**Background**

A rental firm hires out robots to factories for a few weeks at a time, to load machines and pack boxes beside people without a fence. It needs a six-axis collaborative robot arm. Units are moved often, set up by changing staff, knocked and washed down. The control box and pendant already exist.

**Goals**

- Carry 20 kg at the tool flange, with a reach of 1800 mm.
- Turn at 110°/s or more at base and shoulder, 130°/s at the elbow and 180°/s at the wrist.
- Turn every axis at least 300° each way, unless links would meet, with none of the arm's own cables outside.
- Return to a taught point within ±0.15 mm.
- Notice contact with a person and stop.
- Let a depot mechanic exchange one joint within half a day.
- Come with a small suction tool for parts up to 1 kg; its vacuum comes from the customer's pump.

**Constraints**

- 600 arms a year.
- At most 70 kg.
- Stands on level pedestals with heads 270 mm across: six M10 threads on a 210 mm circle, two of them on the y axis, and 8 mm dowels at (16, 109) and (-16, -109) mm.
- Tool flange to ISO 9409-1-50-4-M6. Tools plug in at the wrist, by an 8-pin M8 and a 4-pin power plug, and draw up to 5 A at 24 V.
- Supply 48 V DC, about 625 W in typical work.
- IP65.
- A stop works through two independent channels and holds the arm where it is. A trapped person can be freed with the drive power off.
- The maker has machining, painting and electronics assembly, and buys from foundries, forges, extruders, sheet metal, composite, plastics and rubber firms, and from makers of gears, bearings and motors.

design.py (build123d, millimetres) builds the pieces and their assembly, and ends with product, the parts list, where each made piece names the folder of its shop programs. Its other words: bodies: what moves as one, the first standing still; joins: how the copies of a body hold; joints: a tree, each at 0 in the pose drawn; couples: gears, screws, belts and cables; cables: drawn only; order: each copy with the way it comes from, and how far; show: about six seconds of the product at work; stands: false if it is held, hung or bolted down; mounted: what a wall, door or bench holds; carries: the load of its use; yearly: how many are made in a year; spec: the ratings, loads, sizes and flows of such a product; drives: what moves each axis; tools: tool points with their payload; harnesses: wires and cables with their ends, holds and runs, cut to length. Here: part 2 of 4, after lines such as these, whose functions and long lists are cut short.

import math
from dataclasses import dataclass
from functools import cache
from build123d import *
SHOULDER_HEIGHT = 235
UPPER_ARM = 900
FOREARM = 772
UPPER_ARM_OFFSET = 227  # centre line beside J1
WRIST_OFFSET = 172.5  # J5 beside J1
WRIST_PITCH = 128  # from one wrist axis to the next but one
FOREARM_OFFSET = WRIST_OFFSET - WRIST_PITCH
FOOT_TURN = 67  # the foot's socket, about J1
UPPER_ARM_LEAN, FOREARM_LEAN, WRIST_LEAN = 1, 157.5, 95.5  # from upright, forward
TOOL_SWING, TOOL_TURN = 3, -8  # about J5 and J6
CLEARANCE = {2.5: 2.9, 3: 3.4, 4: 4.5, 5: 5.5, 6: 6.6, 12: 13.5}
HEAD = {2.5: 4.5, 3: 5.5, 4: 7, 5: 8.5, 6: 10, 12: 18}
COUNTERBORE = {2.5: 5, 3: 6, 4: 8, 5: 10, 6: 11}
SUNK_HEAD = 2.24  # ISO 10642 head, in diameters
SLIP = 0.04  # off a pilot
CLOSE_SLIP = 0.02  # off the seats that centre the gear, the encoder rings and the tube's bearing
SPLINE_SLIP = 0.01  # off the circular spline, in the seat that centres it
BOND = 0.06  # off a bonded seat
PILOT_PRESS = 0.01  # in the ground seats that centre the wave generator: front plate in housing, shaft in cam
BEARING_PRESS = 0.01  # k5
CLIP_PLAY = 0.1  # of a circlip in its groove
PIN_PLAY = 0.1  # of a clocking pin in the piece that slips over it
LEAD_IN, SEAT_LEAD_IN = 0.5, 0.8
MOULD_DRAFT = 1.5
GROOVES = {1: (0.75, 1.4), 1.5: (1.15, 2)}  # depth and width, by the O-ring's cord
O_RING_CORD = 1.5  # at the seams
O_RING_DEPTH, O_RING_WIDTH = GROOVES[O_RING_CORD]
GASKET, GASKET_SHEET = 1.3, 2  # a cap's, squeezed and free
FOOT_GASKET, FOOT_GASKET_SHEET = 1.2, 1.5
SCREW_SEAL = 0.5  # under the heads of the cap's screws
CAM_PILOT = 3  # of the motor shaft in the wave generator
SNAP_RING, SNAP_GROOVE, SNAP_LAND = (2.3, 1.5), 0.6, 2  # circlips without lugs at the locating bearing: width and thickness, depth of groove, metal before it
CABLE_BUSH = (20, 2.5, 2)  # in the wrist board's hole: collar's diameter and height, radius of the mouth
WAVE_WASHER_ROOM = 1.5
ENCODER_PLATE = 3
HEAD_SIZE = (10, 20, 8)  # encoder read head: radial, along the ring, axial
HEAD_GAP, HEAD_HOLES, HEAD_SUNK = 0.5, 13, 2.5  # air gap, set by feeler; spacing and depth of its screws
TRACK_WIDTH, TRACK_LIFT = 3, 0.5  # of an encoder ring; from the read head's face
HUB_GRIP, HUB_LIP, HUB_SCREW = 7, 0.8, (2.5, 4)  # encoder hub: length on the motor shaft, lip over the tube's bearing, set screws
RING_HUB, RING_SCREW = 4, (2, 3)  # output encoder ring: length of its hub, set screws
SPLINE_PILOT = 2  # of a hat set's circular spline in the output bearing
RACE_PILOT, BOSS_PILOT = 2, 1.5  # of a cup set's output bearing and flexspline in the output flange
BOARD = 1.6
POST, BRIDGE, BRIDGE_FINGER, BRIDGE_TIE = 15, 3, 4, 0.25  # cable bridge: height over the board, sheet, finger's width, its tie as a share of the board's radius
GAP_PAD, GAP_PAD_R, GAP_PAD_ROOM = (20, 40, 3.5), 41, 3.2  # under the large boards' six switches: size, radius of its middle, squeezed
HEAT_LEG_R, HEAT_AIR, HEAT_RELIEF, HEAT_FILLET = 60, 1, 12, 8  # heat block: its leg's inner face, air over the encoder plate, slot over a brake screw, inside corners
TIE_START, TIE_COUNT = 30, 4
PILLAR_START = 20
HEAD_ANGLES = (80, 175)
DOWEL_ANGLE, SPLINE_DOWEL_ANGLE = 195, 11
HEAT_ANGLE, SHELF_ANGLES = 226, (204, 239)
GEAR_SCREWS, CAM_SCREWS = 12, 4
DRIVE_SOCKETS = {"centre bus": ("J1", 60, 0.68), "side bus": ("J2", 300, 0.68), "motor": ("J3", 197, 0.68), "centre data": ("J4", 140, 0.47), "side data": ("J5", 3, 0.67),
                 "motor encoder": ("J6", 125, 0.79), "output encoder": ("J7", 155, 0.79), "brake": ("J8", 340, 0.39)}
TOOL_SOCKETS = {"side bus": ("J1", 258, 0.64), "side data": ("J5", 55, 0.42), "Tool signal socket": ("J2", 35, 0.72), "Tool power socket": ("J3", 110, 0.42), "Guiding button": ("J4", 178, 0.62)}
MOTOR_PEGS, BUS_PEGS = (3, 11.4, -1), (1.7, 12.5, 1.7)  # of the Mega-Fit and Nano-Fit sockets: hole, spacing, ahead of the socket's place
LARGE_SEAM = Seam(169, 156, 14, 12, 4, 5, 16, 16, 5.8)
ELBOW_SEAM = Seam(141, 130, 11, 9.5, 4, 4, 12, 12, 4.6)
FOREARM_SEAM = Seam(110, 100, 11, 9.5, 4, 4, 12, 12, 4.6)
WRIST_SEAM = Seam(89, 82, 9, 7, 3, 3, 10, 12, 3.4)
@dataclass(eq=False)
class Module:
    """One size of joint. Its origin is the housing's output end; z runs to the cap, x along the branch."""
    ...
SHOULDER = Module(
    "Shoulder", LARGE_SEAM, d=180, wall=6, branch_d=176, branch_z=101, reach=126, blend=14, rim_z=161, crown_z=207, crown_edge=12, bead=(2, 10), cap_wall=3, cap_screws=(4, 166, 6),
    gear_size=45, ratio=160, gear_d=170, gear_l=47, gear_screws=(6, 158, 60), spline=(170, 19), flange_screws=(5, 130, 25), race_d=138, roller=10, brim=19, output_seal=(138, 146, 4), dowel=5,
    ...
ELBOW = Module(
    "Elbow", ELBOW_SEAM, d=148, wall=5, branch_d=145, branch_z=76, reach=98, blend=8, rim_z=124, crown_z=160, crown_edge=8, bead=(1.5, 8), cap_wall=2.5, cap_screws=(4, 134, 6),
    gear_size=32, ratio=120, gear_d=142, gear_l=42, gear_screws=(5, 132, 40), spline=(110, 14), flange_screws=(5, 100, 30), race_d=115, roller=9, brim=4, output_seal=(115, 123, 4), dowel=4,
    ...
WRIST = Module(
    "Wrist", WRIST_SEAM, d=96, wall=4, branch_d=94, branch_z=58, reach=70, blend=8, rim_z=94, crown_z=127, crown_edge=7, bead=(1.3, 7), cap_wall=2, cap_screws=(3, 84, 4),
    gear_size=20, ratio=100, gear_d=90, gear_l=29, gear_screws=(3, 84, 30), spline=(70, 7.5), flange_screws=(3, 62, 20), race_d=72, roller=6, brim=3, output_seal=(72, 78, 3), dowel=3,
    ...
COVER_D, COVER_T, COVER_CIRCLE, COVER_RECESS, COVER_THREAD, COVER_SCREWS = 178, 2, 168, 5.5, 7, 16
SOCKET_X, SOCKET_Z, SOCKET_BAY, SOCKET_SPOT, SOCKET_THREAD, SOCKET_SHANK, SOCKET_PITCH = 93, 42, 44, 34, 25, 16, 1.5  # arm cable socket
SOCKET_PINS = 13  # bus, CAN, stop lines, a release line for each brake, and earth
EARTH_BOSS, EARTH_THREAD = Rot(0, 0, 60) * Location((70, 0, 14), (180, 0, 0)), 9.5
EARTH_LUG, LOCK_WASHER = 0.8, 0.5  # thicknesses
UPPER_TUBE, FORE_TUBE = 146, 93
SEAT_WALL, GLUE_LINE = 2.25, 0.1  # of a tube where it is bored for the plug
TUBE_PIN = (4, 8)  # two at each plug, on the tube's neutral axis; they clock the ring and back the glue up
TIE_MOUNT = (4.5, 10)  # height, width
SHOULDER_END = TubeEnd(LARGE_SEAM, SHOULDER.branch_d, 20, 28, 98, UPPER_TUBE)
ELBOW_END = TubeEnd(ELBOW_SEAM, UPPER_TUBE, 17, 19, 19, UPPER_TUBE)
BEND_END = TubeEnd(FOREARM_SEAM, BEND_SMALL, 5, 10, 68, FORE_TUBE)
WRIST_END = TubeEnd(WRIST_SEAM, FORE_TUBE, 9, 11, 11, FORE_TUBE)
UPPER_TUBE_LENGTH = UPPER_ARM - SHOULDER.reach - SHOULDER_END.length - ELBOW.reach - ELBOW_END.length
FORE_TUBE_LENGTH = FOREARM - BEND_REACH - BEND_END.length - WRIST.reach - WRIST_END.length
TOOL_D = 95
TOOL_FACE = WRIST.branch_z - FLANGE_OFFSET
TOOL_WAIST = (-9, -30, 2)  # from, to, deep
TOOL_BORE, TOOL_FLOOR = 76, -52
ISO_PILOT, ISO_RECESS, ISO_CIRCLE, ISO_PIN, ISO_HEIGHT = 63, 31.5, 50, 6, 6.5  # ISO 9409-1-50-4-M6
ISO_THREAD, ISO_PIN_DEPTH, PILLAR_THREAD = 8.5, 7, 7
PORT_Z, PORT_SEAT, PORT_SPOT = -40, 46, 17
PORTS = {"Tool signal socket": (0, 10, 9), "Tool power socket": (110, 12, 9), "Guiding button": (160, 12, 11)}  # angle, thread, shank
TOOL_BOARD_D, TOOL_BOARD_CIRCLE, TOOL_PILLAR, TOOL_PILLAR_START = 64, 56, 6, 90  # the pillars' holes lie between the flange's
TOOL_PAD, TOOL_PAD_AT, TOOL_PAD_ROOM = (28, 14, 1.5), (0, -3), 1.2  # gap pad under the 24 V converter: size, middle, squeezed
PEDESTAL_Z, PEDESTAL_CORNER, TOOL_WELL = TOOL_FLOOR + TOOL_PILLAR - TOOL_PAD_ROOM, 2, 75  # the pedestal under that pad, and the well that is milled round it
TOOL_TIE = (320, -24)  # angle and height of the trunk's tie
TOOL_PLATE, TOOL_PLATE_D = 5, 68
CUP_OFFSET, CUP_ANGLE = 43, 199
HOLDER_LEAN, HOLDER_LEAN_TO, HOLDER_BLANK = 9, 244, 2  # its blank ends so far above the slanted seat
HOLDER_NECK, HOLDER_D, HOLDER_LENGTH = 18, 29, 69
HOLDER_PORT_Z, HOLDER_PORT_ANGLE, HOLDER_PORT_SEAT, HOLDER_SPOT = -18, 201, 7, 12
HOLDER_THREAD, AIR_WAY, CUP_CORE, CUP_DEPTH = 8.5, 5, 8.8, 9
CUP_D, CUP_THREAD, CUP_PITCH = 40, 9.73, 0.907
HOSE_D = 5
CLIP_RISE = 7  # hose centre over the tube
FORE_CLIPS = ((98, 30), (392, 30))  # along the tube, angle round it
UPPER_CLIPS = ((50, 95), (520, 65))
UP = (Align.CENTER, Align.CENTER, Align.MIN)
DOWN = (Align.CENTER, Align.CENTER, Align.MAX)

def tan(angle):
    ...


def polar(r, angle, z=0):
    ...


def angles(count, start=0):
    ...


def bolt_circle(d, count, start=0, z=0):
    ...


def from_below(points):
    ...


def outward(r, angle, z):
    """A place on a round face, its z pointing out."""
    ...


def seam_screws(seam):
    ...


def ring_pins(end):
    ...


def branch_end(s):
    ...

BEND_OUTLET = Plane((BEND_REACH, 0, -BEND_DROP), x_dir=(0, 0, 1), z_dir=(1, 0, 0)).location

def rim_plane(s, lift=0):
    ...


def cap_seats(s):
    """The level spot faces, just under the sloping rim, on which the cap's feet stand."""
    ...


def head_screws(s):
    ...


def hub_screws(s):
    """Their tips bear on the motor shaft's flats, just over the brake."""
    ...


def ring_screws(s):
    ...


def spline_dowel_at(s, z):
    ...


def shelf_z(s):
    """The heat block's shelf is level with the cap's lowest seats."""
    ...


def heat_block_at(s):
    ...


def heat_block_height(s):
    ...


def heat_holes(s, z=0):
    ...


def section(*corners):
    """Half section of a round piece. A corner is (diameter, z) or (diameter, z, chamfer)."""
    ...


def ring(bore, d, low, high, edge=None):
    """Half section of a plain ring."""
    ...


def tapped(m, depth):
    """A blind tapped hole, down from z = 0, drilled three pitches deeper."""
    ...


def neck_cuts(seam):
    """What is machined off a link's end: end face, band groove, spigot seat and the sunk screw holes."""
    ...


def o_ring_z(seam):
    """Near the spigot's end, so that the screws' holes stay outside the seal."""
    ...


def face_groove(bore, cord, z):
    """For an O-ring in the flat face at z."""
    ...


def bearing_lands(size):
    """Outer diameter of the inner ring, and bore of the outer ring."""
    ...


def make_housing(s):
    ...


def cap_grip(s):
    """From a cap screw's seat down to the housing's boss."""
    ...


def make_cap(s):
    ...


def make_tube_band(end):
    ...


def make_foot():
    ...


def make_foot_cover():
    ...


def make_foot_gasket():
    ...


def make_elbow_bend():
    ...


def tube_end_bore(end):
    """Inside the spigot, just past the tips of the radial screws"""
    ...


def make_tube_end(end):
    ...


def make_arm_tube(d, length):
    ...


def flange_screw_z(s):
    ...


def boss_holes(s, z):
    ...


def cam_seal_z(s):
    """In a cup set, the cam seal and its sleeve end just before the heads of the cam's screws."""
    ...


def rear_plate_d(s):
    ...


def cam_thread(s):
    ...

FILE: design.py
def journals(s):
    """The motor shaft's ground diameters: cam's pilot, front bearing, seal's track, rear bearing, hubs of brake and encoder."""
    return [round(d, 2) for d in (s.cam_bore + PILOT_PRESS, s.front_bearing[0] + BEARING_PRESS, s.shaft_seal[0], s.rear_bearing[0] + BEARING_PRESS, s.brake_seat[0] - CLOSE_SLIP)]


def make_motor_shaft(s):
    """The front bearing, each ring between a shoulder and a circlip, takes the wave generator's thrust both ways; the rear one floats on its wave washer."""
    (pilot, front, track, rear, hubs), rotor = journals(s), s.motor[3] - BOND
    (seat, flats), (groove, clip, _), (m, circle, _) = s.brake_seat, s.circlip, s.cam_screws
    rear_land, collar = bearing_lands(s.rear_bearing)[0], s.motor[3] + 4
    shank, pilot_end = front - 0.2, s.shaft_z + CAM_PILOT + 1  # the bearing slides over the shank to its seat
    relief = (bearing_lands(s.tube_bearing)[1] - s.shaft_bore) / 2  # its end touches only the outer ring of the tube's bearing
    with BuildPart() as shaft:
        revolve(section((s.shaft_bore, s.shaft_z, LEAD_IN), (pilot, s.shaft_z, LEAD_IN), (pilot, pilot_end), (shank, pilot_end), (shank, s.nose_z - 1), (front, s.nose_z), (front, s.shoulder_z),
                        (track, s.shoulder_z, 1), (track, s.stack_z - 3), (collar, s.stack_z - 3, 0.3),
                        (collar, s.stack_z - 1), (rotor, s.stack_z - 1), (rotor, s.stack_end, LEAD_IN), (rear_land, s.stack_end), (rear_land, s.rear_bearing_z), (rear, s.rear_bearing_z),
                        (rear, s.brake_z), (hubs, s.brake_z), (hubs, s.shaft_end, 0.3), (s.shaft_bore, s.shaft_end, relief)), Axis.Z)
        revolve(ring(s.front_bearing[0] - 2 * SNAP_GROOVE, track, s.snap_z - CLIP_PLAY, s.front_bearing_z), Axis.Z, mode=Mode.SUBTRACT)
        revolve(ring(groove, seat + 1, s.circlip_z, s.circlip_z + clip + CLIP_PLAY), Axis.Z, mode=Mode.SUBTRACT)
        with Locations((0, 0, s.brake_z)), PolarLocations(flats / 2 + 5, 2):  # two flats drive the hubs of brake and encoder
            Box(10, seat, s.shaft_end - s.brake_z, align=UP, mode=Mode.SUBTRACT)
        with Locations(*from_below(bolt_circle(circle, CAM_SCREWS, 45, s.shaft_z))):
            add(tapped(m, cam_thread(s)), mode=Mode.SUBTRACT)
    return shaft.part


def make_encoder_hub(s):
    """Screwed on the motor shaft's end. It carries the motor's encoder ring outside, and the cable tube's bearing inside."""
    bore, d, low = s.brake_seat[0], s.encoder[0] - 1, s.shaft_end - HUB_GRIP
    seat, lip, floor = s.tube_bearing[1] - BEARING_PRESS, bearing_lands(s.tube_bearing)[1], s.shaft_end + s.tube_bearing[2]
    with BuildPart() as hub:
        revolve(section((bore, low, LEAD_IN), (d, low, 0.3), (d, s.shaft_end), (s.encoder[1] - BOND, s.shaft_end), (s.encoder[1] - BOND, floor + HUB_LIP, 0.3), (lip, floor + HUB_LIP),
                        (lip, floor), (seat, floor), (seat, s.shaft_end + LEAD_IN), (bore, s.shaft_end)), Axis.Z)
        with Locations(*hub_screws(s)):
            Cylinder(HUB_SCREW[0] / 2, 2 * HUB_SCREW[1], mode=Mode.SUBTRACT)
    return hub.part


def make_encoder_plate(s):
    with BuildPart() as plate:
        with BuildSketch():
            Circle(s.board[0] / 2)
            Circle(s.encoder[0] / 2 + 1, mode=Mode.SUBTRACT)
            with PolarLocations(s.brake_screws[1] / 2, 3):
                Circle(CLEARANCE[s.brake_screws[0]] / 2, mode=Mode.SUBTRACT)
        extrude(amount=ENCODER_PLATE)
        with PolarLocations(s.board[2] / 2, 3, PILLAR_START):
            Hole(3 / 2)
        with Locations(*head_screws(s)):
            Hole(2.5 / 2)
    return plate.part


def posts(s):
    """The board's three pillars: two carry the cable bridge, whose finger points to the one between them."""
    first, between, last = angles(3, PILLAR_START)
    return [polar(s.board[2] / 2, a)[:2] for a in (first, last)], between


def make_cable_bridge(s):
    """Spans the board; the twisting trunk is tied under its finger, behind a head that keeps the tie on."""
    (feet, finger), tip, arm = posts(s), BRIDGE_TIE * s.board[0] / 2 + 3, 6 if s is WRIST else 8
    with BuildPart() as bridge:
        with BuildSketch():
            for x, y in feet:
                SlotCenterPoint((x / 2, y / 2), (x, y), arm)
            with Locations(Rot(0, 0, finger) * Pos(tip, 0)):
                Rectangle(tip, BRIDGE_FINGER, align=(Align.MAX, Align.CENTER))
                RectangleRounded(BRIDGE, BRIDGE_FINGER + 3, 1)
            with Locations(*feet):
                Circle(CLEARANCE[3] / 2 + BRIDGE)
                Circle(CLEARANCE[3] / 2, mode=Mode.SUBTRACT)
        extrude(amount=BRIDGE)
    return bridge.part


def heat_block_outline(s):
    (deep, wide, _), (outer, leg) = GAP_PAD, s.heat_leg
    half = [(GAP_PAD_R - deep / 2, wide / 2), (GAP_PAD_R + deep / 2, wide / 2), (HEAT_LEG_R, leg / 2), (outer, leg / 2)]
    return half + [(x, -y) for x, y in reversed(half)]


def heat_leg_height(s):
    return s.encoder_z + HEAT_AIR - shelf_z(s)


def heat_steps(s):
    """What is cut from under the block, as radius and height: for brake and encoder plate, and for a rear plate that reaches under the leg."""
    steps = [(HEAT_LEG_R, heat_leg_height(s))]
    if rear_plate_d(s) / 2 > HEAT_LEG_R:
        steps.append((s.ledge_bore / 2, s.brake_z + s.tie_screws[0] + HEAT_AIR - shelf_z(s)))
    return steps


def heat_relief(s):
    """The brake screw that lies under the heat block."""
    return polar(s.brake_screws[1] / 2, angles(3)[-1] - HEAT_ANGLE)[:2]


def make_heat_block(s):
    """Leads the bridge's heat into the housing's wall. It stands on the shelf, at z = 0, and reaches in under the board, clear of brake and encoder plate."""
    x, y = heat_relief(s)
    with BuildPart() as block:
        with BuildSketch() as plan:
            Polygon(*reversed(heat_block_outline(s)), align=None)
            fillet([v for v in plan.vertices() if v.X == HEAT_LEG_R], HEAT_FILLET)
        extrude(amount=heat_block_height(s))
        for r, high in heat_steps(s):
            Box(2 * r, s.d, high, align=UP, mode=Mode.SUBTRACT)
        with BuildSketch(Plane.XY.offset(heat_leg_height(s))):
            SlotCenterPoint((x - HEAT_RELIEF, y), (x, y), HEAT_RELIEF)
        extrude(amount=s.brake_screws[0], mode=Mode.SUBTRACT)
        with Locations(*heat_holes(s)):
            Hole(CLEARANCE[s.heat_screws[0]] / 2)
    return block.part


def make_gap_pad(size=GAP_PAD):
    with BuildPart() as pad:
        Box(*size, align=UP)
    return pad.part


def make_cable_bush():
    """Bonded in the wrist board's hole, its collar on z = 0. The trunk bends over its round mouth, clear of the turning tube's edge."""
    (collar, high, mouth), bore, shank = CABLE_BUSH, WRIST.tube[1], WRIST.board[1] - 2 * GLUE_LINE
    with BuildPart() as bush:
        revolve(section((bore, -BOARD, 0.3), (shank, -BOARD, 0.3), (shank, 0), (collar, 0), (collar - 2 * high * tan(MOULD_DRAFT), high), (bore, high)), Axis.Z)
        fillet(bush.edges().group_by(Axis.Z)[-1].sort_by(SortBy.LENGTH)[0], mouth)
    return bush.part


def peg_holes(d, socket, pegs):
    (_, angle, share), (hole, spacing, ahead) = socket, pegs
    with BuildPart() as holes:
        with Locations(Rot(0, 0, angle) * Pos(share * d / 2, ahead)), GridLocations(spacing, 0, 2, 1):
            Cylinder(hole / 2, BOARD, align=UP)
    return holes.part


def make_drive_board(s):
    pegged = {SHOULDER: {"motor": MOTOR_PEGS}, ELBOW: {"motor": MOTOR_PEGS, "centre bus": BUS_PEGS}, WRIST: {"centre bus": BUS_PEGS, "side bus": BUS_PEGS}}
    with BuildPart() as board:
        revolve(ring(s.board[1], s.board[0], 0, BOARD), Axis.Z)
        with PolarLocations(s.board[2] / 2, 3, PILLAR_START):
            Hole(1.6)
        for socket, pegs in pegged[s].items():
            add(peg_holes(s.board[0], DRIVE_SOCKETS[socket], pegs), mode=Mode.SUBTRACT)
    return board.part


# ================================================================ bought parts of a joint
def make_circular_spline(s):
    with BuildPart() as spline:
        revolve(ring(s.pitch_d + 0.2, s.spline[0] - SPLINE_SLIP, 0, s.spline[1], LEAD_IN), Axis.Z)
        for z in (0, s.spline[1]):
            revolve(face_groove(*s.gear_o_rings[::2], z), Axis.Z, mode=Mode.SUBTRACT)
        with Locations(spline_dowel_at(s, 0)):
            Hole((s.dowel + PIN_PLAY) / 2)
        with PolarLocations(s.flange_screws[1] / 2, s.seam.count):
            Hole(CLEARANCE[s.flange_screws[0]] / 2)
    return spline.part


def make_flexspline(s):
    """A thin hat: toothed cup, diaphragm and bolted brim."""
    outer, inner, brim = s.pitch_d - 0.2, s.pitch_d - 1.8, s.race_d + 3
    with BuildPart() as hat:
        revolve(section((inner, 1), (outer, 1), (outer, s.gear_l - 1.8), (brim, s.gear_l - 1.8), (brim, s.gear_l - s.brim), (s.gear_d - CLOSE_SLIP, s.gear_l - s.brim),
                        (s.gear_d - CLOSE_SLIP, s.gear_l, 0.3), (brim, s.gear_l), (brim, s.gear_l - 1), (inner, s.gear_l - 1)), Axis.Z)
        revolve(face_groove(*s.gear_o_rings[1:], s.gear_l), Axis.Z, mode=Mode.SUBTRACT)
        with PolarLocations(s.gear_screws[1] / 2, GEAR_SCREWS):
            Hole(CLEARANCE[s.gear_screws[0]] / 2)
    return hat.part


def jacking_holes(s):
    return bolt_circle(s.cam_screws[1], 2, z=s.cam_screw_z)


def make_wave_generator(s):
    """The cam in its thin ball bearing. Its screws draw its ground H5 bore onto the motor shaft's pilot, in sealant; two tapped holes jack it off. The cam seal runs on its ground nose."""
    d, top, (m, circle, _) = s.pitch_d - 2.2, s.shaft_z + 1.5, s.cam_screws
    collar, mouth, recess, (nose, _, wide) = s.cam_bore + 6, s.shaft_z + CAM_PILOT, circle + HEAD[m] + 0.5, s.cam_seal
    with BuildPart() as cam:
        revolve(section((s.shaft_bore, s.cam_screw_z), (recess, s.cam_screw_z), (recess, 1 - wide), (nose, 1 - wide, LEAD_IN), (nose, 1), (d, 1, LEAD_IN), (d, top, LEAD_IN),
                        (collar, top), (collar, mouth, 0.3), (s.cam_bore, mouth, 0.3), (s.cam_bore, s.shaft_z), (s.shaft_bore, s.shaft_z)), Axis.Z)
        for z in (1, top):  # the gap between the thin bearing's rings
            revolve(ring(0.8 * d, 0.93 * d, z - 1.5, z + 1.5), Axis.Z, mode=Mode.SUBTRACT)
        with Locations(*bolt_circle(circle, CAM_SCREWS, 45, s.cam_screw_z)):
            Hole(CLEARANCE[m] / 2)
        with Locations(*jacking_holes(s)):
            Hole(m / 2)
    return cam.part


def make_cup_spline(s):
    """A cup set's circular spline, ordered with a flange as wide as the housing's seat; the stock flange is 155."""
    with BuildPart() as spline:
        revolve(ring(s.pitch_d + 0.2, s.spline[0] - SPLINE_SLIP, s.spline_z, s.gear_l, LEAD_IN), Axis.Z)
        revolve(face_groove(*s.gear_o_rings[1:], s.gear_l), Axis.Z, mode=Mode.SUBTRACT)
        with PolarLocations(s.gear_screws[1] / 2, GEAR_SCREWS):
            Hole(CLEARANCE[s.gear_screws[0]] / 2)
    return spline.part


def make_cup_flexspline(s):
    """A thin toothed cup, with its diaphragm and bolted boss."""
    (boss, bore, thick), outer, inner = s.cup.boss, s.pitch_d - 0.2, s.pitch_d - 1.8
    face, rim = s.boss_z + thick, s.gear_l - 1
    with BuildPart() as cup:
        revolve(section((bore, s.boss_z, 0.3), (boss - CLOSE_SLIP, s.boss_z, 0.3), (boss - CLOSE_SLIP, face - 1.3), (outer, face - 1.3), (outer, rim), (inner, rim), (inner, face - 0.5),
                        (boss, face - 0.5), (boss, face), (bore, face)), Axis.Z)
        with Locations(*boss_holes(s, face)):
            Hole(CLEARANCE[s.cup.screws[0]] / 2)
    return cup.part


def make_cup_wave_generator(s):
    """Fitted to the motor shaft like a hat set's. Its nose reaches into the cup, and takes the cam seal once the screws are in."""
    d, low, top, (m, circle, _), (_, seal, wide) = s.pitch_d - 2.2, s.spline_z + 1, s.gear_l - 1.5, s.cam_screws, s.cam_seal
    collar, mouth, recess, nose = s.cam_bore + 6, s.shaft_z + CAM_PILOT, circle + HEAD[m] + 0.5, cam_seal_z(s) - wide - LEAD_IN
    with BuildPart() as cam:
        revolve(section((s.shaft_bore, s.cam_screw_z), (recess, s.cam_screw_z), (recess, cam_seal_z(s)), (seal, cam_seal_z(s)), (seal, nose, LEAD_IN), (seal + 8, nose, LEAD_IN), (seal + 8, low),
                        (d, low, LEAD_IN), (d, top, LEAD_IN), (collar, top, 0.3), (collar, mouth), (s.cam_bore, mouth, 0.3), (s.cam_bore, s.shaft_z), (s.shaft_bore, s.shaft_z)), Axis.Z)
        for z in (low, top):  # the gap between the thin bearing's rings
            revolve(ring(0.8 * d, 0.93 * d, z - 1.5, z + 1.5), Axis.Z, mode=Mode.SUBTRACT)
        with Locations(*bolt_circle(circle, CAM_SCREWS, 45, s.cam_screw_z)):
            Hole(CLEARANCE[m] / 2)
        with Locations(*jacking_holes(s)):
            Hole(m / 2)
    return cam.part


def make_seal_sleeve(s):
    bore, d, long = s.cup.sleeve
    with BuildPart() as sleeve:
        revolve(section((bore, -long, 0.3), (d, -long, SEAT_LEAD_IN), (d, 0, SEAT_LEAD_IN), (bore, 0, 0.3)), Axis.Z)
    return sleeve.part


def roller_track(s, play):
    """Half section of the square track of the crossed rollers."""
    z, half, d = (s.race_z + s.output_seal[2] + s.gear_l - s.brim) / 2, s.roller / 2 + play, s.race_d + 1
    return section((d - 2 * half, z), (d, z - half), (d + 2 * half, z), (d, z + half))


def make_output_outer_ring(s):
    _, seal, width = s.output_seal
    with BuildPart() as outer:
        revolve(section((seal, s.race_z), (s.gear_d - CLOSE_SLIP, s.race_z), (s.gear_d - CLOSE_SLIP, s.gear_l - s.brim, 0.3), (s.race_d + 2, s.gear_l - s.brim),
                        (s.race_d + 2, s.race_z + width), (seal, s.race_z + width)), Axis.Z)
        revolve(roller_track(s, 0.04), Axis.Z, mode=Mode.SUBTRACT)
        revolve(face_groove(*s.gear_o_rings[1:], s.gear_l - s.brim), Axis.Z, mode=Mode.SUBTRACT)
        with PolarLocations(s.gear_screws[1] / 2, GEAR_SCREWS):
            Hole(CLEARANCE[s.gear_screws[0]] / 2)
    return outer.part


def inner_ring_thread(s):
    return flange_screw_z(s) + s.flange_screws[2] + 1 - s.inner_ring_z


def make_output_inner_ring(s):
    """Its pilot is ground with the race: a recess that centres a hat set's circular spline, or a spigot that centres a cup set's output flange."""
    face, bore, top = s.inner_ring_z, s.race_bore, s.gear_l - s.brim - 0.5
    if s.cup:
        pilot = [(s.race_d - SPLINE_SLIP, face, LEAD_IN), (s.race_d - SPLINE_SLIP, face + RACE_PILOT), (s.race_d, face + 2 * RACE_PILOT)]
    else:
        pilot = [(s.spline[0], face), (s.spline[0], face - SPLINE_PILOT, 0.3), (s.race_d, face - SPLINE_PILOT, 0.3)]
    with BuildPart() as inner:
        revolve(section((bore, face, 0.3), *pilot, (s.race_d, top, 0.3), (bore, top, 0.3)), Axis.Z)
        revolve(roller_track(s, 0), Axis.Z)
        if s.cup:
            revolve(face_groove(*s.gear_o_rings[::2], face), Axis.Z, mode=Mode.SUBTRACT)
        with Locations(spline_dowel_at(s, s.flange_z - s.dowel)):
            Cylinder(s.dowel / 2, s.spline_dowel, align=UP, mode=Mode.SUBTRACT)
        with Locations(*bolt_circle(s.flange_screws[1], s.seam.count, z=face)):
            Cylinder(s.flange_screws[0] / 2, inner_ring_thread(s), align=UP, mode=Mode.SUBTRACT)
    return inner.part


def make_lip_seal(size):
    bore, d, w = size
    room = d - bore
    with BuildPart() as seal:
        revolve(section((d, 0), (d, w), (bore + 0.25 * room, w), (bore, 0.3 * w), (bore, 0.2 * w), (bore + 0.2 * room, 0), (bore + 0.4 * room, 0.1 * w),
                        (bore + 0.45 * room, 0.7 * w), (d - 0.3 * room, 0.7 * w), (d - 0.3 * room, 0)), Axis.Z)
    return seal.part


def ball_track(size, play):
    bore, d, w = size
    with BuildSketch(Plane.XZ) as track:
        with Locations(((bore + d) / 4, w / 2)):
            Circle(0.16 * (d - bore) + play)
    return track.sketch


def make_bearing_inner(size):
    with BuildPart() as inner:
        revolve(ring(size[0], bearing_lands(size)[0], 0, size[2], 0.4), Axis.Z)
        revolve(ball_track(size, 0), Axis.Z)
    return inner.part


def make_bearing_outer(size):
    with BuildPart() as outer:
        revolve(ring(bearing_lands(size)[1], size[1], 0, size[2], 0.4), Axis.Z)
        revolve(ball_track(size, 0.04), Axis.Z, mode=Mode.SUBTRACT)
    return outer.part


def make_stator(s):
    (d, length, bore, _), (high, rim) = s.motor, s.winding
    with BuildPart() as stator:
        revolve(ring(bore, d - BOND, 0, length), Axis.Z)
        revolve(ring(bore + 2.6, d - 2 * rim, -high, length + high, 0.3 * high), Axis.Z)
        with Locations((0, 0, -high), (0, 0, length + high)), PolarLocations((d + bore) / 4, 18):  # between the coils
            Box((d - bore) / 2, 1, 1.5 * high, mode=Mode.SUBTRACT)
        chamfer(stator.edges().filter_by(GeomType.CIRCLE).group_by(SortBy.RADIUS)[-1], 0.4)
    return stator.part


def make_rotor(s):
    _, length, gap_d, bore = s.motor
    with BuildPart() as rotor:
        revolve(ring(bore, gap_d - 1.2, -1, length + 1, 0.4), Axis.Z)
        with Locations((0, 0, length / 2)), PolarLocations(gap_d / 2, 16):  # between the magnets
            Box((gap_d - bore) / 2, 0.6, length + 2, mode=Mode.SUBTRACT)
    return rotor.part


def make_wave_washer(s):
    (sheet, waves, _), outer = s.wave_washer, s.rear_bearing[1] / 2 - 0.5
    wave = (WAVE_WASHER_ROOM - sheet) / 2
    edges = [Edge.make_spline([polar(r, a, wave + wave * math.cos(math.radians(waves * a))) for a in angles(12 * waves)], periodic=True) for r in (outer - 2.5, outer)]
    with BuildPart() as washer:
        extrude(Face.make_surface_from_curves(*edges), amount=sheet, dir=(0, 0, 1))
    return washer.part


def make_circlip(s):
    groove, thick, lug = s.circlip
    with BuildPart() as clip:
        with BuildSketch():
            with Locations((0.14 * lug, 0)):
                Circle(groove / 2 + 0.56 * lug)
            with Locations(*[polar((groove + lug) / 2 - 0.3, 180 + side * 400 / groove)[:2] for side in (-1, 1)]):
                Circle(lug / 2)
                Circle(1, mode=Mode.SUBTRACT)
            Circle(groove / 2, mode=Mode.SUBTRACT)
            Rectangle(groove, 3, align=(Align.MAX, Align.CENTER), mode=Mode.SUBTRACT)
        extrude(amount=thick)
    return clip.part


def make_snap_ring(bore, gap):
    """A circlip of flat wire; lugs would have no room beside a thin section bearing."""
    wide, thick = SNAP_RING
    with BuildPart() as clip:
        with BuildSketch():
            Circle(bore / 2 + wide)
            Circle(bore / 2, mode=Mode.SUBTRACT)
            Rectangle(bore, gap, align=(Align.MAX, Align.CENTER), mode=Mode.SUBTRACT)
        extrude(amount=thick)
    return clip.part


def make_journal_circlip(s):
    return make_snap_ring(s.front_bearing[0] - 2 * SNAP_GROOVE, 3)


def make_seat_circlip(s):
    return make_snap_ring(s.front_bearing[1] + 2 * (SNAP_GROOVE - SNAP_RING[0]), 8)


def brake_layer(s):
    """Thickness of the friction plate, the disc and the armature."""
    return s.brake[1] / 7


def make_brake_body(s):
    """Friction plate, three spacers, armature and coil body, drawn released."""
    (d, length, _), (m, circle, _), layer = s.brake, s.brake_screws, brake_layer(s)
    bore = s.circlip[0] + 2 * s.circlip[2] + 4
    with BuildPart() as body:
        for low, high in ((0, layer - 0.25), (2 * layer + 0.25, 3 * layer), (3 * layer + 0.2, length)):
            revolve(ring(bore, d, low, high, 0.3), Axis.Z)
        with PolarLocations(circle / 2, 3):
            Cylinder(HEAD[m] / 2, length, align=UP)
            Hole(CLEARANCE[m] / 2)
    return body.part


def make_brake_disc(s):
    (seat, flats), layer = s.brake_seat, brake_layer(s)
    with BuildPart() as disc:
        Cylinder(seat / 2 + 3, s.brake[2], align=UP)
        with Locations((0, 0, layer)):
            Cylinder((s.brake_screws[1] - HEAD[s.brake_screws[0]]) / 2 - 0.6, layer, align=UP)
        with BuildSketch():
            Circle(seat / 2)
            Rectangle(flats + SLIP, seat, mode=Mode.INTERSECT)
        extrude(amount=s.brake[2], mode=Mode.SUBTRACT)
        revolve(section((0, 0), (seat + 0.6, 0), (seat, 0.3), (0, 0.3)), Axis.Z, mode=Mode.SUBTRACT)
    return disc.part


def make_motor_ring(s):
    with BuildPart() as track:
        revolve(ring(s.encoder[1], s.encoder[0], 0, TRACK_WIDTH, 0.3), Axis.Z)
    return track.part


def make_output_ring(s):
    """A cupped ring on a hub with two set screws; it stops on the cable tube's shoulder."""
    (d, cup), web, top = s.encoder, s.tube_end - RING_HUB, s.encoder_z + HEAD_SIZE[2]
    low = top - TRACK_LIFT - TRACK_WIDTH
    with BuildPart() as track:
        revolve(section((s.ring_seat, web), (cup + 1.5, web), (cup + 1.5, low), (d, low, 0.3), (d, top, 0.3), (s.ring_hub_d, top), (s.ring_hub_d, s.tube_end), (s.ring_seat, s.tube_end)), Axis.Z)
        with Locations(*ring_screws(s)):
            Cylinder(RING_SCREW[0] / 2, 3 * RING_SCREW[1], mode=Mode.SUBTRACT)
    return track.part


def make_read_head():
    """The sensor's nose is on one half, so that a second head, turned over, reads the upper ring."""
    deep, long, thick = HEAD_SIZE
    with BuildPart() as head:
        Box(deep, long, thick)
        fillet(head.edges().filter_by(Axis.Z), 2)
        with Locations((-deep / 2, 0, TRACK_LIFT - thick / 2)):
            Box(2, 6, TRACK_WIDTH, align=UP)
        with GridLocations(0, HEAD_HOLES, 1, 2):
            Hole(CLEARANCE[2.5] / 2)
            with Locations((0, 0, -thick / 2), (0, 0, thick / 2)):
                Cylinder(COUNTERBORE[2.5] / 2, 2 * HEAD_SUNK, mode=Mode.SUBTRACT)
    return head.part


def seam_o_ring(seam):
    return seam.spigot - 2 * O_RING_DEPTH, O_RING_CORD


def make_o_ring(bore, cord):
    with BuildPart() as o_ring:
        Torus((bore + cord) / 2, cord / 2)
    return o_ring.part


# ================================================================ tool end and suction tool
def tool_end_blank():
    start, end, deep = TOOL_WAIST
    step = TOOL_FACE + ISO_HEIGHT
    with BuildPart() as tool:
        revolve(section((0, PEDESTAL_Z), (0, TOOL_FACE + 6), (ISO_RECESS, TOOL_FACE + 6), (ISO_RECESS, TOOL_FACE, LEAD_IN), (ISO_PILOT - 0.02, TOOL_FACE, LEAD_IN), (ISO_PILOT - 0.02, step),
                        (TOOL_D, step, 2), (TOOL_D, WRIST_SEAM.lap), (TOOL_BORE, WRIST_SEAM.lap), (TOOL_BORE, PEDESTAL_Z)), Axis.Z)
        with BuildSketch(Plane.XZ):  # the waist by which a hand leads the arm
            with BuildLine():
                ThreePointArc((TOOL_D / 2, start), (TOOL_D / 2 - deep, (start + end) / 2), (TOOL_D / 2, end))
                Polyline((TOOL_D / 2, end), (TOOL_D, end), (TOOL_D, start), (TOOL_D / 2, start))
            make_face()
        revolve(axis=Axis.Z, mode=Mode.SUBTRACT)
        add(neck_cuts(WRIST_SEAM), mode=Mode.SUBTRACT)
    return tool.part


def make_tool_end():
    """A pedestal in its floor takes the heat of the tool board's converter."""
    with BuildPart() as tool:
        add(tool_end_blank())
        with BuildSketch(Plane.XY.offset(TOOL_FLOOR)):
            Circle(TOOL_WELL / 2)
            with Locations(TOOL_PAD_AT):
                RectangleRounded(*TOOL_PAD[:2], PEDESTAL_CORNER, mode=Mode.SUBTRACT)
        extrude(amount=TOOL_PILLAR, mode=Mode.SUBTRACT)
        with Locations(*from_below(bolt_circle(ISO_CIRCLE, 4, 45, TOOL_FACE))):
            add(tapped(6, ISO_THREAD), mode=Mode.SUBTRACT)
        with Locations((ISO_CIRCLE / 2, 0, TOOL_FACE)):
            Cylinder(ISO_PIN / 2, ISO_PIN_DEPTH, align=UP, mode=Mode.SUBTRACT)
        with Locations(*bolt_circle(TOOL_BOARD_CIRCLE, 3, TOOL_PILLAR_START, TOOL_FLOOR)):
            add(tapped(3, PILLAR_THREAD), mode=Mode.SUBTRACT)
        for angle, thread, _ in PORTS.values():
            with Locations(outward(PORT_SEAT, angle, PORT_Z)):
                Cylinder(PORT_SPOT / 2, 3, align=UP, mode=Mode.SUBTRACT)
                Cylinder(thread / 2, 11, align=DOWN, mode=Mode.SUBTRACT)
    return tool.part


def make_tool_board():
    with BuildPart() as board:
        Cylinder(TOOL_BOARD_D / 2, BOARD, align=UP)
        with PolarLocations(TOOL_BOARD_CIRCLE / 2, 3, TOOL_PILLAR_START):
            Hole(1.6)
        add(peg_holes(TOOL_BOARD_D, TOOL_SOCKETS["side bus"], BUS_PEGS), mode=Mode.SUBTRACT)
    return board.part

def make_socket(thread, length, flats, nose, high, pins):
    """A round panel socket: threaded shank to -z, hexagon, and nose with its contacts."""
    with BuildPart() as socket:
        Cylinder(thread / 2, length, align=DOWN)
        with BuildSketch():
            RegularPolygon(flats / 2, 6, major_radius=False)
        extrude(amount=high / 4)
        Cylinder(nose / 2, high, align=UP)
        chamfer(socket.edges().group_by(Axis.Z)[-1], 0.6)
        with Locations((0, 0, high)):
            Cylinder(0.36 * nose, 2, align=DOWN, mode=Mode.SUBTRACT)
            with PolarLocations(0.22 * nose, pins):
                Cylinder(0.045 * nose, 7, align=DOWN, mode=Mode.SUBTRACT)
    return socket.part


def make_button(thread, length):
    with BuildPart() as button:
        revolve(section((0, -length), (thread, -length), (thread, 0), (14, 0), (14, 1.5, 0.6), (9.4, 1.5), (9.4, 1), (9, 1), (9, 2.2, 0.4), (0, 2.2)), Axis.Z)
    return button.part


def make_tool_plate():
    with BuildPart() as plate:
        with BuildSketch():
            Circle(TOOL_PLATE_D / 2)
            with Locations(Rot(0, 0, CUP_ANGLE)):
                SlotCenterPoint((CUP_OFFSET / 2, 0), (CUP_OFFSET, 0), HOLDER_NECK)
        extrude(amount=TOOL_PLATE)
        with Locations(*bolt_circle(ISO_CIRCLE, 4, 45), polar(CUP_OFFSET, CUP_ANGLE)):
            Hole(CLEARANCE[6] / 2)
        with Locations((ISO_CIRCLE / 2, 0)):
            Hole((ISO_PIN + 0.3) / 2)
    return plate.part


def cup_holder_blank():
    port = CUP_DEPTH - HOLDER_LENGTH
    with BuildPart() as holder:
        revolve(section((0, HOLDER_BLANK), (HOLDER_NECK, HOLDER_BLANK), (HOLDER_NECK, -24), (HOLDER_D, -32), (HOLDER_D, -62), (HOLDER_NECK, -HOLDER_LENGTH), (CUP_THREAD, -HOLDER_LENGTH),
                        (CUP_THREAD, port), (CUP_CORE, port), (CUP_CORE, port + 3), (AIR_WAY, port + 4.15), (AIR_WAY, HOLDER_PORT_Z + 2), (0, HOLDER_PORT_Z + 3.5)), Axis.Z)
    return holder.part


def make_cup_holder():
    """Hangs from its slanted seat, at the origin. The hose's port in its neck leads down to the cup."""
    seat = Rot(0, HOLDER_LEAN, 0)
    with BuildPart() as holder:
        add(cup_holder_blank())
        split(bisect_by=Plane(seat), keep=Keep.BOTTOM)
        add(seat * tapped(6, HOLDER_THREAD), mode=Mode.SUBTRACT)
        with Locations(outward(HOLDER_PORT_SEAT, HOLDER_PORT_ANGLE, HOLDER_PORT_Z)):
            Cylinder(HOLDER_SPOT / 2, 10, align=UP, mode=Mode.SUBTRACT)
            Cylinder(5 / 2, HOLDER_PORT_SEAT, align=DOWN, mode=Mode.SUBTRACT)
    return holder.part


def make_cup_fitting():
    with BuildPart() as fitting:
        with BuildSketch():
            RegularPolygon(7, 6, major_radius=False)
        extrude(amount=-4)
        Cylinder(CUP_THREAD / 2, 7.5, align=UP)
        Cylinder(4, 8, align=DOWN)
        Hole(1.75)
    return fitting.part


def make_suction_cup():
    outside = [(12, -4), (12, -7), (36, -15), (36, -17), (25, -23), (CUP_D, -31)]
    with BuildPart() as cup:
        revolve(section(*outside, *[(d - 4, z) for d, z in reversed(outside)]), Axis.Z)
    return cup.part


def make_hose_fitting():
    with BuildPart() as fitting:
        with BuildSketch():
            RegularPolygon(5, 6, major_radius=False)
        extrude(amount=4)
        revolve(section((0, -4), (5, -4, LEAD_IN), (5, 0), (9.8, 0), (9.8, 14.5, 0.6), (7, 14.5), (7, 15.5), (9, 15.5), (9, 16.5), (0, 16.5)), Axis.Z)
        Hole(1.25)
        with Locations((0, 0, 16.5)):
            Hole(HOSE_D / 2 + 0.1, 14)
    return fitting.part


def make_hose_clip(tube):
    """A stick-on saddle with an eye, about the tube's axis."""
    with BuildPart() as clip:
        with BuildSketch():
            with Locations((tube / 2, 0)):
                RectangleRounded(4, 16, 1)
                with Locations((CLIP_RISE / 2, 0)):
                    Rectangle(CLIP_RISE, 6)
                with Locations((CLIP_RISE, 0)):
                    Circle(HOSE_D / 2 + 1.8)
                    Circle(HOSE_D / 2 + 0.1, mode=Mode.SUBTRACT)
            Circle(tube / 2, mode=Mode.SUBTRACT)
        extrude(amount=6, both=True)
    return clip.part


def make_tie_mount(bore, turn=0):
    """A stick-on bridge for cable ties; its base, at x = 0, lies in a bore along z, and the cable is turned from z by so much"""
    high, wide = TIE_MOUNT
    with BuildPart() as mount:
        with BuildSketch(Plane(Rot(turn, 0, 0))):
            Rectangle(1.5, wide, align=(Align.MAX, Align.CENTER))
            RectangleRounded(high, wide / 2, 0.5, align=(Align.MAX, Align.CENTER))
        extrude(amount=wide / 2, both=True)
        with Locations(Pos(-high / 2, 0) * Rot(turn, 0, 0)):
            Box(1.5, wide, wide - 3, mode=Mode.SUBTRACT)
        with Locations(Pos(-bore / 2, 0) * Rot(0, 0, 180)):
            Cylinder(bore / 2, 2 * wide, mode=Mode.INTERSECT)
    return mount.part


# ================================================================ fasteners
@cache
def make_cap_screw(m, length):
    """ISO 4762"""
    with BuildPart() as screw:
        revolve(section((0, -length), (m, -length, 0.1 * m), (m, 0), (HEAD[m], 0), (HEAD[m], m, 0.1 * m), (0, m)), Axis.Z)
        with BuildSketch(Plane.XY.offset(m)):
            RegularPolygon(0.4 * m, 6, major_radius=False)
        extrude(amount=-0.55 * m, mode=Mode.SUBTRACT)
    return screw.part


@cache
def make_sunk_screw(m, length):
    """ISO 10642"""
    with BuildPart() as screw:
        revolve(section((0, -length), (m, -length, 0.1 * m), (m, (1 - SUNK_HEAD) * m / 2), (SUNK_HEAD * m, 0), (0, 0)), Axis.Z)
        with BuildSketch():
            RegularPolygon(0.32 * m, 6, major_radius=False)
        extrude(amount=-0.44 * m, mode=Mode.SUBTRACT)
    return screw.part


@cache
def make_button_screw(m, length):
    """ISO 7380"""
    with BuildPart() as screw:
        revolve(section((0, -length), (m, -length, 0.1 * m), (m, 0), (1.9 * m, 0), (1.9 * m, 0.55 * m), (0, 0.55 * m)), Axis.Z)
        fillet(screw.edges().group_by(Axis.Z)[-1], 0.5 * m)
        with BuildSketch(Plane.XY.offset(0.55 * m)):
            RegularPolygon(m / 3, 6, major_radius=False)
        extrude(amount=-0.35 * m, mode=Mode.SUBTRACT)
    return screw.part


@cache
def make_set_screw(m, length):
    """ISO 4026"""
    with BuildPart() as screw:
        revolve(section((0, -length), (m, -length, 0.12 * m), (m, 0), (0, 0)), Axis.Z)
        with BuildSketch():
            RegularPolygon(m / 4, 6, major_radius=False)
        extrude(amount=-0.45 * m, mode=Mode.SUBTRACT)
    return screw.part


@cache
def make_pillar(length):
    """Hexagon standoff M3, stud below and thread above."""
    with BuildPart() as pillar:
        with BuildSketch():
            RegularPolygon(5.5 / 2, 6, major_radius=False)
        extrude(amount=length)
        Cylinder(3 / 2, 6, align=DOWN)
        with Locations((0, 0, length)):
            Hole(3 / 2, min(6, length - 1))
    return pillar.part


def make_washer(bore, d, thick):
    with BuildPart() as washer:
        revolve(ring(bore, d, 0, thick), Axis.Z)
    return washer.part


def make_screw_seal(s):
    return make_washer(s.cap_screws[0], HEAD[s.cap_screws[0]], SCREW_SEAL)


def make_dowel(d, length):
    with BuildPart() as pin:
        revolve(section((0, 0), (d, 0, 0.1 * d), (d, length, 0.1 * d), (0, length)), Axis.Z)
    return pin.part


# ================================================================ where everything stands
def leaning(angle):
    return Vector(0, -math.sin(math.radians(angle)), math.cos(math.radians(angle)))


@dataclass(eq=False)
class Drive:
    """A module in the arm. Its frame is the housing's; out is the output's, turned with the next link."""
    name: str
    s: Module
    crossing: Vector  # of barrel and branch
    to_cap: Vector
    to_branch: Vector
    output_x: Vector
    housing: str
    output: str
    angle: float  # as drawn, from the arm stretched upright

    def __post_init__(self):
        self.at = self.crossing - self.to_cap * self.s.branch_z
        self.frame = Plane(self.at, x_dir=self.to_branch, z_dir=self.to_cap).location
        self.out = Plane(self.at, x_dir=self.output_x, z_dir=self.to_cap).location
        self.rotor = f"{self.name} rotor"


ACROSS, UPWARD = Vector(1, 0, 0), Vector(0, 0, 1)
UPPER_WAY, FORE_WAY, WRIST_WAY = leaning(UPPER_ARM_LEAN), leaning(FOREARM_LEAN), leaning(WRIST_LEAN)
TOOL_WAY = leaning(WRIST_LEAN + 90).rotate(Axis((0, 0, 0), WRIST_WAY), TOOL_SWING)
SHOULDER_AT = UPWARD * SHOULDER_HEIGHT
ELBOW_AT = SHOULDER_AT + UPPER_WAY * UPPER_ARM
WRIST_AT = ELBOW_AT + FORE_WAY * FOREARM
LINKS = ["base", "shoulder", "upper arm", "forearm", "wrist 1", "wrist 2", "tool end"]
J1 = Drive("J1", SHOULDER, SHOULDER_AT, UPWARD, ACROSS, Vector(polar(1, FOOT_TURN)), "shoulder", "base", 0)
J2 = Drive("J2", SHOULDER, SHOULDER_AT + ACROSS * UPPER_ARM_OFFSET, ACROSS, UPPER_WAY, UPWARD, "upper arm", "shoulder", UPPER_ARM_LEAN)
J3 = Drive("J3", ELBOW, ELBOW_AT + ACROSS * UPPER_ARM_OFFSET, ACROSS, -UPPER_WAY, FORE_WAY, "upper arm", "forearm", UPPER_ARM_LEAN - FOREARM_LEAN)
J4 = Drive("J4", WRIST, WRIST_AT + ACROSS * FOREARM_OFFSET, -ACROSS, -FORE_WAY, -WRIST_WAY, "forearm", "wrist 1", WRIST_LEAN - FOREARM_LEAN)
J5 = Drive("J5", WRIST, WRIST_AT + ACROSS * WRIST_OFFSET, -WRIST_WAY, -ACROSS, -TOOL_WAY, "wrist 1", "wrist 2", TOOL_SWING)
J6 = Drive("J6", WRIST, J5.crossing + WRIST_WAY * WRIST_PITCH, -TOOL_WAY, -WRIST_WAY, WRIST_WAY.rotate(Axis((0, 0, 0), TOOL_WAY), TOOL_TURN), "wrist 2", "tool end", TOOL_TURN)
DRIVES = (J1, J2, J3, J4, J5, J6)

FLIP = Rot(180, 0, 0)
FOOT_AT = Rot(0, 0, FOOT_TURN)
SHOULDER_END_AT = J2.frame * branch_end(SHOULDER)
ELBOW_END_AT = J3.frame * branch_end(ELBOW)
BEND_END_AT = J3.out * BEND_OUTLET
WRIST_END_AT = J4.frame * branch_end(WRIST)
TUBE_ENDS = {"Upper arm shoulder": (SHOULDER_END, SHOULDER_END_AT), "Upper arm elbow": (ELBOW_END, ELBOW_END_AT),
             "Forearm elbow": (BEND_END, BEND_END_AT), "Forearm wrist": (WRIST_END, WRIST_END_AT)}
TIE_MOUNTS_AT = [place * Pos(tube_end_bore(end) / 2, 0, (end.seam.lap - end.seam.depth) / 2) for end, place in TUBE_ENDS.values()]
UPPER_TUBE_AT = SHOULDER_END_AT * Pos(0, 0, SHOULDER_END.length)
FORE_TUBE_AT = BEND_END_AT * Pos(0, 0, BEND_END.length)
ARM_SOCKET_AT = FOOT_AT * outward(SOCKET_X, 0, SOCKET_Z)
EARTH_AT = FOOT_AT * EARTH_BOSS
PORTS_AT = {name: J6.out * outward(PORT_SEAT, angle, PORT_Z) for name, (angle, *_) in PORTS.items()}
TOOL_TIE_AT = J6.out * Rot(0, 0, TOOL_TIE[0]) * Pos(TOOL_BORE / 2, 0, TOOL_TIE[1])
FLANGE_AT = J6.out * Pos(0, 0, TOOL_FACE)
TOOL_PLATE_AT = FLANGE_AT * Pos(0, 0, -TOOL_PLATE)
HOLDER_SEAT_AT = TOOL_PLATE_AT * Pos(polar(CUP_OFFSET, CUP_ANGLE)) * Rot(0, 0, HOLDER_LEAN_TO)
HOLDER_AT = HOLDER_SEAT_AT * Rot(0, -HOLDER_LEAN, 0)
CUP_AT = HOLDER_AT * Pos(0, 0, -HOLDER_LENGTH)
HOSE_FITTING_AT = HOLDER_AT * outward(HOLDER_PORT_SEAT, HOLDER_PORT_ANGLE, HOLDER_PORT_Z)
UPPER_CLIPS_AT = [UPPER_TUBE_AT * Pos(0, 0, z) * Rot(0, 0, a) for z, a in UPPER_CLIPS]
FORE_CLIPS_AT = [FORE_TUBE_AT * Pos(0, 0, z) * Rot(0, 0, a) for z, a in FORE_CLIPS]
TOOL_BOARD_FIXINGS = bolt_circle(TOOL_BOARD_CIRCLE, 3, TOOL_PILLAR_START, TOOL_FLOOR + TOOL_PILLAR + BOARD)
COVER_Z = COVER_RECESS - FOOT_GASKET - COVER_T


@cache
def layout(s):
    """For each part of a module: what carries it, and the places of its copies."""
    def level(z):
        return [Pos(0, 0, z)]

    def screws(size, count, start, z, way=Rot()):
        return [Pos(p) * way for p in bolt_circle(size[1], count, start, z)]

    pillars, (feet, between), top = (3, s.board[2]), posts(s), s.board_z + BOARD
    sunk = GROOVES[s.gear_o_rings[2]][0] / 2
    carried = {
        "housing": {
            "housing": level(0), "cap": level(0), "cap gasket": [rim_plane(s).offset(GASKET - GASKET_SHEET).location],
            "cap screw seal": [Pos(x, y, z + cap_grip(s)) for x, y, z in cap_seats(s)], "cap screw": [Pos(x, y, z + cap_grip(s) + SCREW_SEAL) for x, y, z in cap_seats(s)],
            "flexspline": level(0), "output bearing outer ring": level(0), "output seal": [Pos(0, 0, s.race_z + s.output_seal[2]) * FLIP],
            "brim O-ring": level(s.gear_l - sunk) + level(s.gear_l - s.brim - sunk), "gear screw": screws(s.gear_screws, GEAR_SCREWS, 0, s.race_z, FLIP),
            "dowel": [Pos(polar(s.gear_screws[1] / 2, DOWEL_ANGLE, s.ledge_z - s.dowel / 2 - 2))],
            "front plate": level(0), "shaft seal": level(s.seal_z), "front bearing outer ring": level(s.front_bearing_z), "seat circlip": level(s.snap_z),
            "stator sleeve": level(0), "stator": level(s.stack_z), "rear plate": level(0),
            "rear bearing outer ring": level(s.rear_bearing_z), "wave washer": level(s.washer_z),
            "tie screw": screws(s.tie_screws, TIE_COUNT, TIE_START, s.brake_z),
            "brake body": level(s.brake_z), "brake screw": screws(s.brake_screws, 3, 0, s.encoder_z), "encoder plate": level(s.plate_z),
            "read head": [Rot(0, 0, a) * Pos(s.head_r, 0, s.encoder_z + HEAD_SIZE[2] / 2) * way for a, way in zip(HEAD_ANGLES, (Rot(), FLIP))],
            "read head screw": [Pos(x, y, s.encoder_z + HEAD_SIZE[2] - HEAD_SUNK) for x, y, _ in head_screws(s)],
            "pillar": screws(pillars, 3, PILLAR_START, s.encoder_z), "drive board": level(s.board_z),
            "board screw": screws(pillars, 1, between, top), "post": [Pos(x, y, top) for x, y in feet], "cable bridge": level(top + POST),
            "bridge screw": [Pos(x, y, top + POST + BRIDGE) for x, y in feet], "cable bush": level(top) if s is WRIST else []},
        "rotor": {
            "motor shaft": level(0), "rotor": level(s.stack_z), "wave generator": level(0),
            "cam screw": screws(s.cam_screws, CAM_SCREWS, 45, s.cam_screw_z, FLIP),
            "front bearing inner ring": level(s.front_bearing_z), "journal circlip": level(s.snap_z), "rear bearing inner ring": level(s.rear_bearing_z),
            "brake disc": level(s.brake_z), "circlip": level(s.circlip_z), "encoder hub": level(0), "hub screw": hub_screws(s),
            "tube bearing outer ring": level(s.shaft_end), "motor encoder ring": level(s.shaft_end)},
        "output": {
            "circular spline": level(0), "output bearing inner ring": level(0), "output flange": level(0),
            "flange screw": screws(s.flange_screws, s.seam.count, 0, flange_screw_z(s), FLIP),
            "flange O-ring": level(o_ring_z(s.seam)), "cable tube": level(0), "tube bearing inner ring": level(s.shaft_end),
            "spline O-ring": level(sunk) + level(s.spline[1] - sunk), "spline dowel": [Pos(spline_dowel_at(s, s.flange_z - s.dowel))], "cam seal": [FLIP],
            "output encoder ring": level(0), "ring screw": ring_screws(s), "seam screw": seam_screws(s.seam), "joint band": level(0)}}
    carried["housing"] |= dict.fromkeys(("heat block", "gap pad", "heat block screw"), [])
    if s.heat_leg:
        block, high = heat_block_at(s), heat_block_height(s)
        carried["housing"] |= {"heat block": [block], "gap pad": [block * Pos(GAP_PAD_R, 0, high)], "heat block screw": [block * Pos(p) for p in heat_holes(s, high)]}
    found = {part: (carrier, places) for carrier, parts in carried.items() for part, places in parts.items()}
    if s.cup:
        found |= {"circular spline": ("housing", level(0)), "flexspline": ("output", level(0)), "flexspline screw": ("output", [Pos(p) for p in boss_holes(s, s.boss_z + s.cup.boss[2])]),
                  "spline O-ring": ("output", level(s.inner_ring_z + sunk)), "cam seal": ("rotor", level(cam_seal_z(s) - s.cam_seal[2])), "seal sleeve": ("output", level(cam_seal_z(s)))}
    return found


def fitted(s, part, shape):
    """The copies of one part in all joints of a size. The output's encoder ring is clamped with its screws toward the rim's low side, and then zeroed."""
    carrier, places = layout(s)[part]
    with_link = carrier == "output" and part not in ("output encoder ring", "ring screw")
    return [(j.out if with_link else j.frame) * place * shape for j in DRIVES if j.s is s for place in places]


def names(j, *parts):
    """The names of these parts' copies in one joint."""
    before = [k for k in DRIVES if k.s is j.s].index(j)
    counts = {part: len(layout(j.s)[part][1]) for part in parts}
    return [f"{j.s.name} {part}-{before * n + k + 1}" for part, n in counts.items() for k in range(n)]


def one(j, part):
    return names(j, part)[0]


def numbered(piece, count):
    return [f"{piece}-{k + 1}" for k in range(count)]


def point(place, p=(0, 0, 0)):
    return [round(v, 3) for v in (place * Pos(p)).position]


def way(place, v=(0, 0, 1)):
    return [round(c, 6) for c in (place * Pos(v)).position - place.position]


if __name__ == "__main__":
    read_head, tie_mount, upper_clip, fore_clip = make_read_head(), make_tie_mount(tube_end_bore(WRIST_END)), make_hose_clip(UPPER_TUBE), make_hose_clip(FORE_TUBE)
    assembly = Compound(children=[
        FOOT_AT * make_foot(),  # Foot-1
        FOOT_AT * Pos(0, 0, COVER_RECESS - (FOOT_GASKET + FOOT_GASKET_SHEET) / 2) * make_foot_gasket(),  # Foot gasket-1
        FOOT_AT * Pos(0, 0, COVER_Z) * make_foot_cover(),  # Foot cover-1
        *[FOOT_AT * Pos(p) * FLIP * make_button_screw(3, 8) for p in bolt_circle(COVER_CIRCLE, COVER_SCREWS, 30, COVER_Z)],  # Foot cover screw
        ARM_SOCKET_AT * make_socket(SOCKET_THREAD, SOCKET_SHANK, 28, 23, 22, SOCKET_PINS),  # Arm cable socket-1
        EARTH_AT * Pos(0, 0, EARTH_LUG) * make_washer(4.3, 9, LOCK_WASHER),  # Earth washer-1
        EARTH_AT * Pos(0, 0, EARTH_LUG + LOCK_WASHER) * make_cap_screw(4, 8),  # Earth screw-1
        SHOULDER_END_AT * make_tube_end(SHOULDER_END),  # Upper arm shoulder ring-1
        UPPER_TUBE_AT * make_arm_tube(UPPER_TUBE, UPPER_TUBE_LENGTH),  # Upper arm tube-1
        ELBOW_END_AT * make_tube_end(ELBOW_END),  # Upper arm elbow ring-1
        J3.out * make_elbow_bend(),  # Elbow bend-1
        BEND_END_AT * make_tube_end(BEND_END),  # Forearm elbow ring-1
        FORE_TUBE_AT * make_arm_tube(FORE_TUBE, FORE_TUBE_LENGTH),  # Forearm tube-1
        WRIST_END_AT * make_tube_end(WRIST_END),  # Forearm wrist ring-1
        SHOULDER_END_AT * make_tube_band(SHOULDER_END),  # Upper arm shoulder band-1
        ELBOW_END_AT * make_tube_band(ELBOW_END),  # Upper arm elbow band-1
        BEND_END_AT * make_tube_band(BEND_END),  # Forearm elbow band-1
        WRIST_END_AT * make_tube_band(WRIST_END),  # Forearm wrist band-1
        *[SHOULDER_END_AT * p * make_sunk_screw(LARGE_SEAM.m, LARGE_SEAM.screw) for p in seam_screws(LARGE_SEAM)],  # Upper arm shoulder screw
        *[ELBOW_END_AT * p * make_sunk_screw(ELBOW_SEAM.m, ELBOW_SEAM.screw) for p in seam_screws(ELBOW_SEAM)],  # Upper arm elbow screw
        *[BEND_END_AT * p * make_sunk_screw(FOREARM_SEAM.m, FOREARM_SEAM.screw) for p in seam_screws(FOREARM_SEAM)],  # Forearm elbow screw
        *[WRIST_END_AT * p * make_sunk_screw(WRIST_SEAM.m, WRIST_SEAM.screw) for p in seam_screws(WRIST_SEAM)],  # Forearm wrist screw
        SHOULDER_END_AT * Pos(0, 0, o_ring_z(LARGE_SEAM)) * make_o_ring(*seam_o_ring(LARGE_SEAM)),  # Upper arm shoulder O-ring-1
        ELBOW_END_AT * Pos(0, 0, o_ring_z(ELBOW_SEAM)) * make_o_ring(*seam_o_ring(ELBOW_SEAM)),  # Upper arm elbow O-ring-1
        BEND_END_AT * Pos(0, 0, o_ring_z(FOREARM_SEAM)) * make_o_ring(*seam_o_ring(FOREARM_SEAM)),  # Forearm elbow O-ring-1
        WRIST_END_AT * Pos(0, 0, o_ring_z(WRIST_SEAM)) * make_o_ring(*seam_o_ring(WRIST_SEAM)),  # Forearm wrist O-ring-1
        *[SHOULDER_END_AT * p * FLIP * make_dowel(*TUBE_PIN) for p in ring_pins(SHOULDER_END)],  # Upper arm shoulder pin
        *[ELBOW_END_AT * p * FLIP * make_dowel(*TUBE_PIN) for p in ring_pins(ELBOW_END)],  # Upper arm elbow pin
        *[BEND_END_AT * p * FLIP * make_dowel(*TUBE_PIN) for p in ring_pins(BEND_END)],  # Forearm elbow pin
        *[WRIST_END_AT * p * FLIP * make_dowel(*TUBE_PIN) for p in ring_pins(WRIST_END)],  # Forearm wrist pin
        *[p * tie_mount for p in TIE_MOUNTS_AT],  # Cable tie mount

        *fitted(SHOULDER, "housing", make_housing(SHOULDER)),  # Shoulder housing
        *fitted(SHOULDER, "cap", make_cap(SHOULDER)),  # Shoulder cap
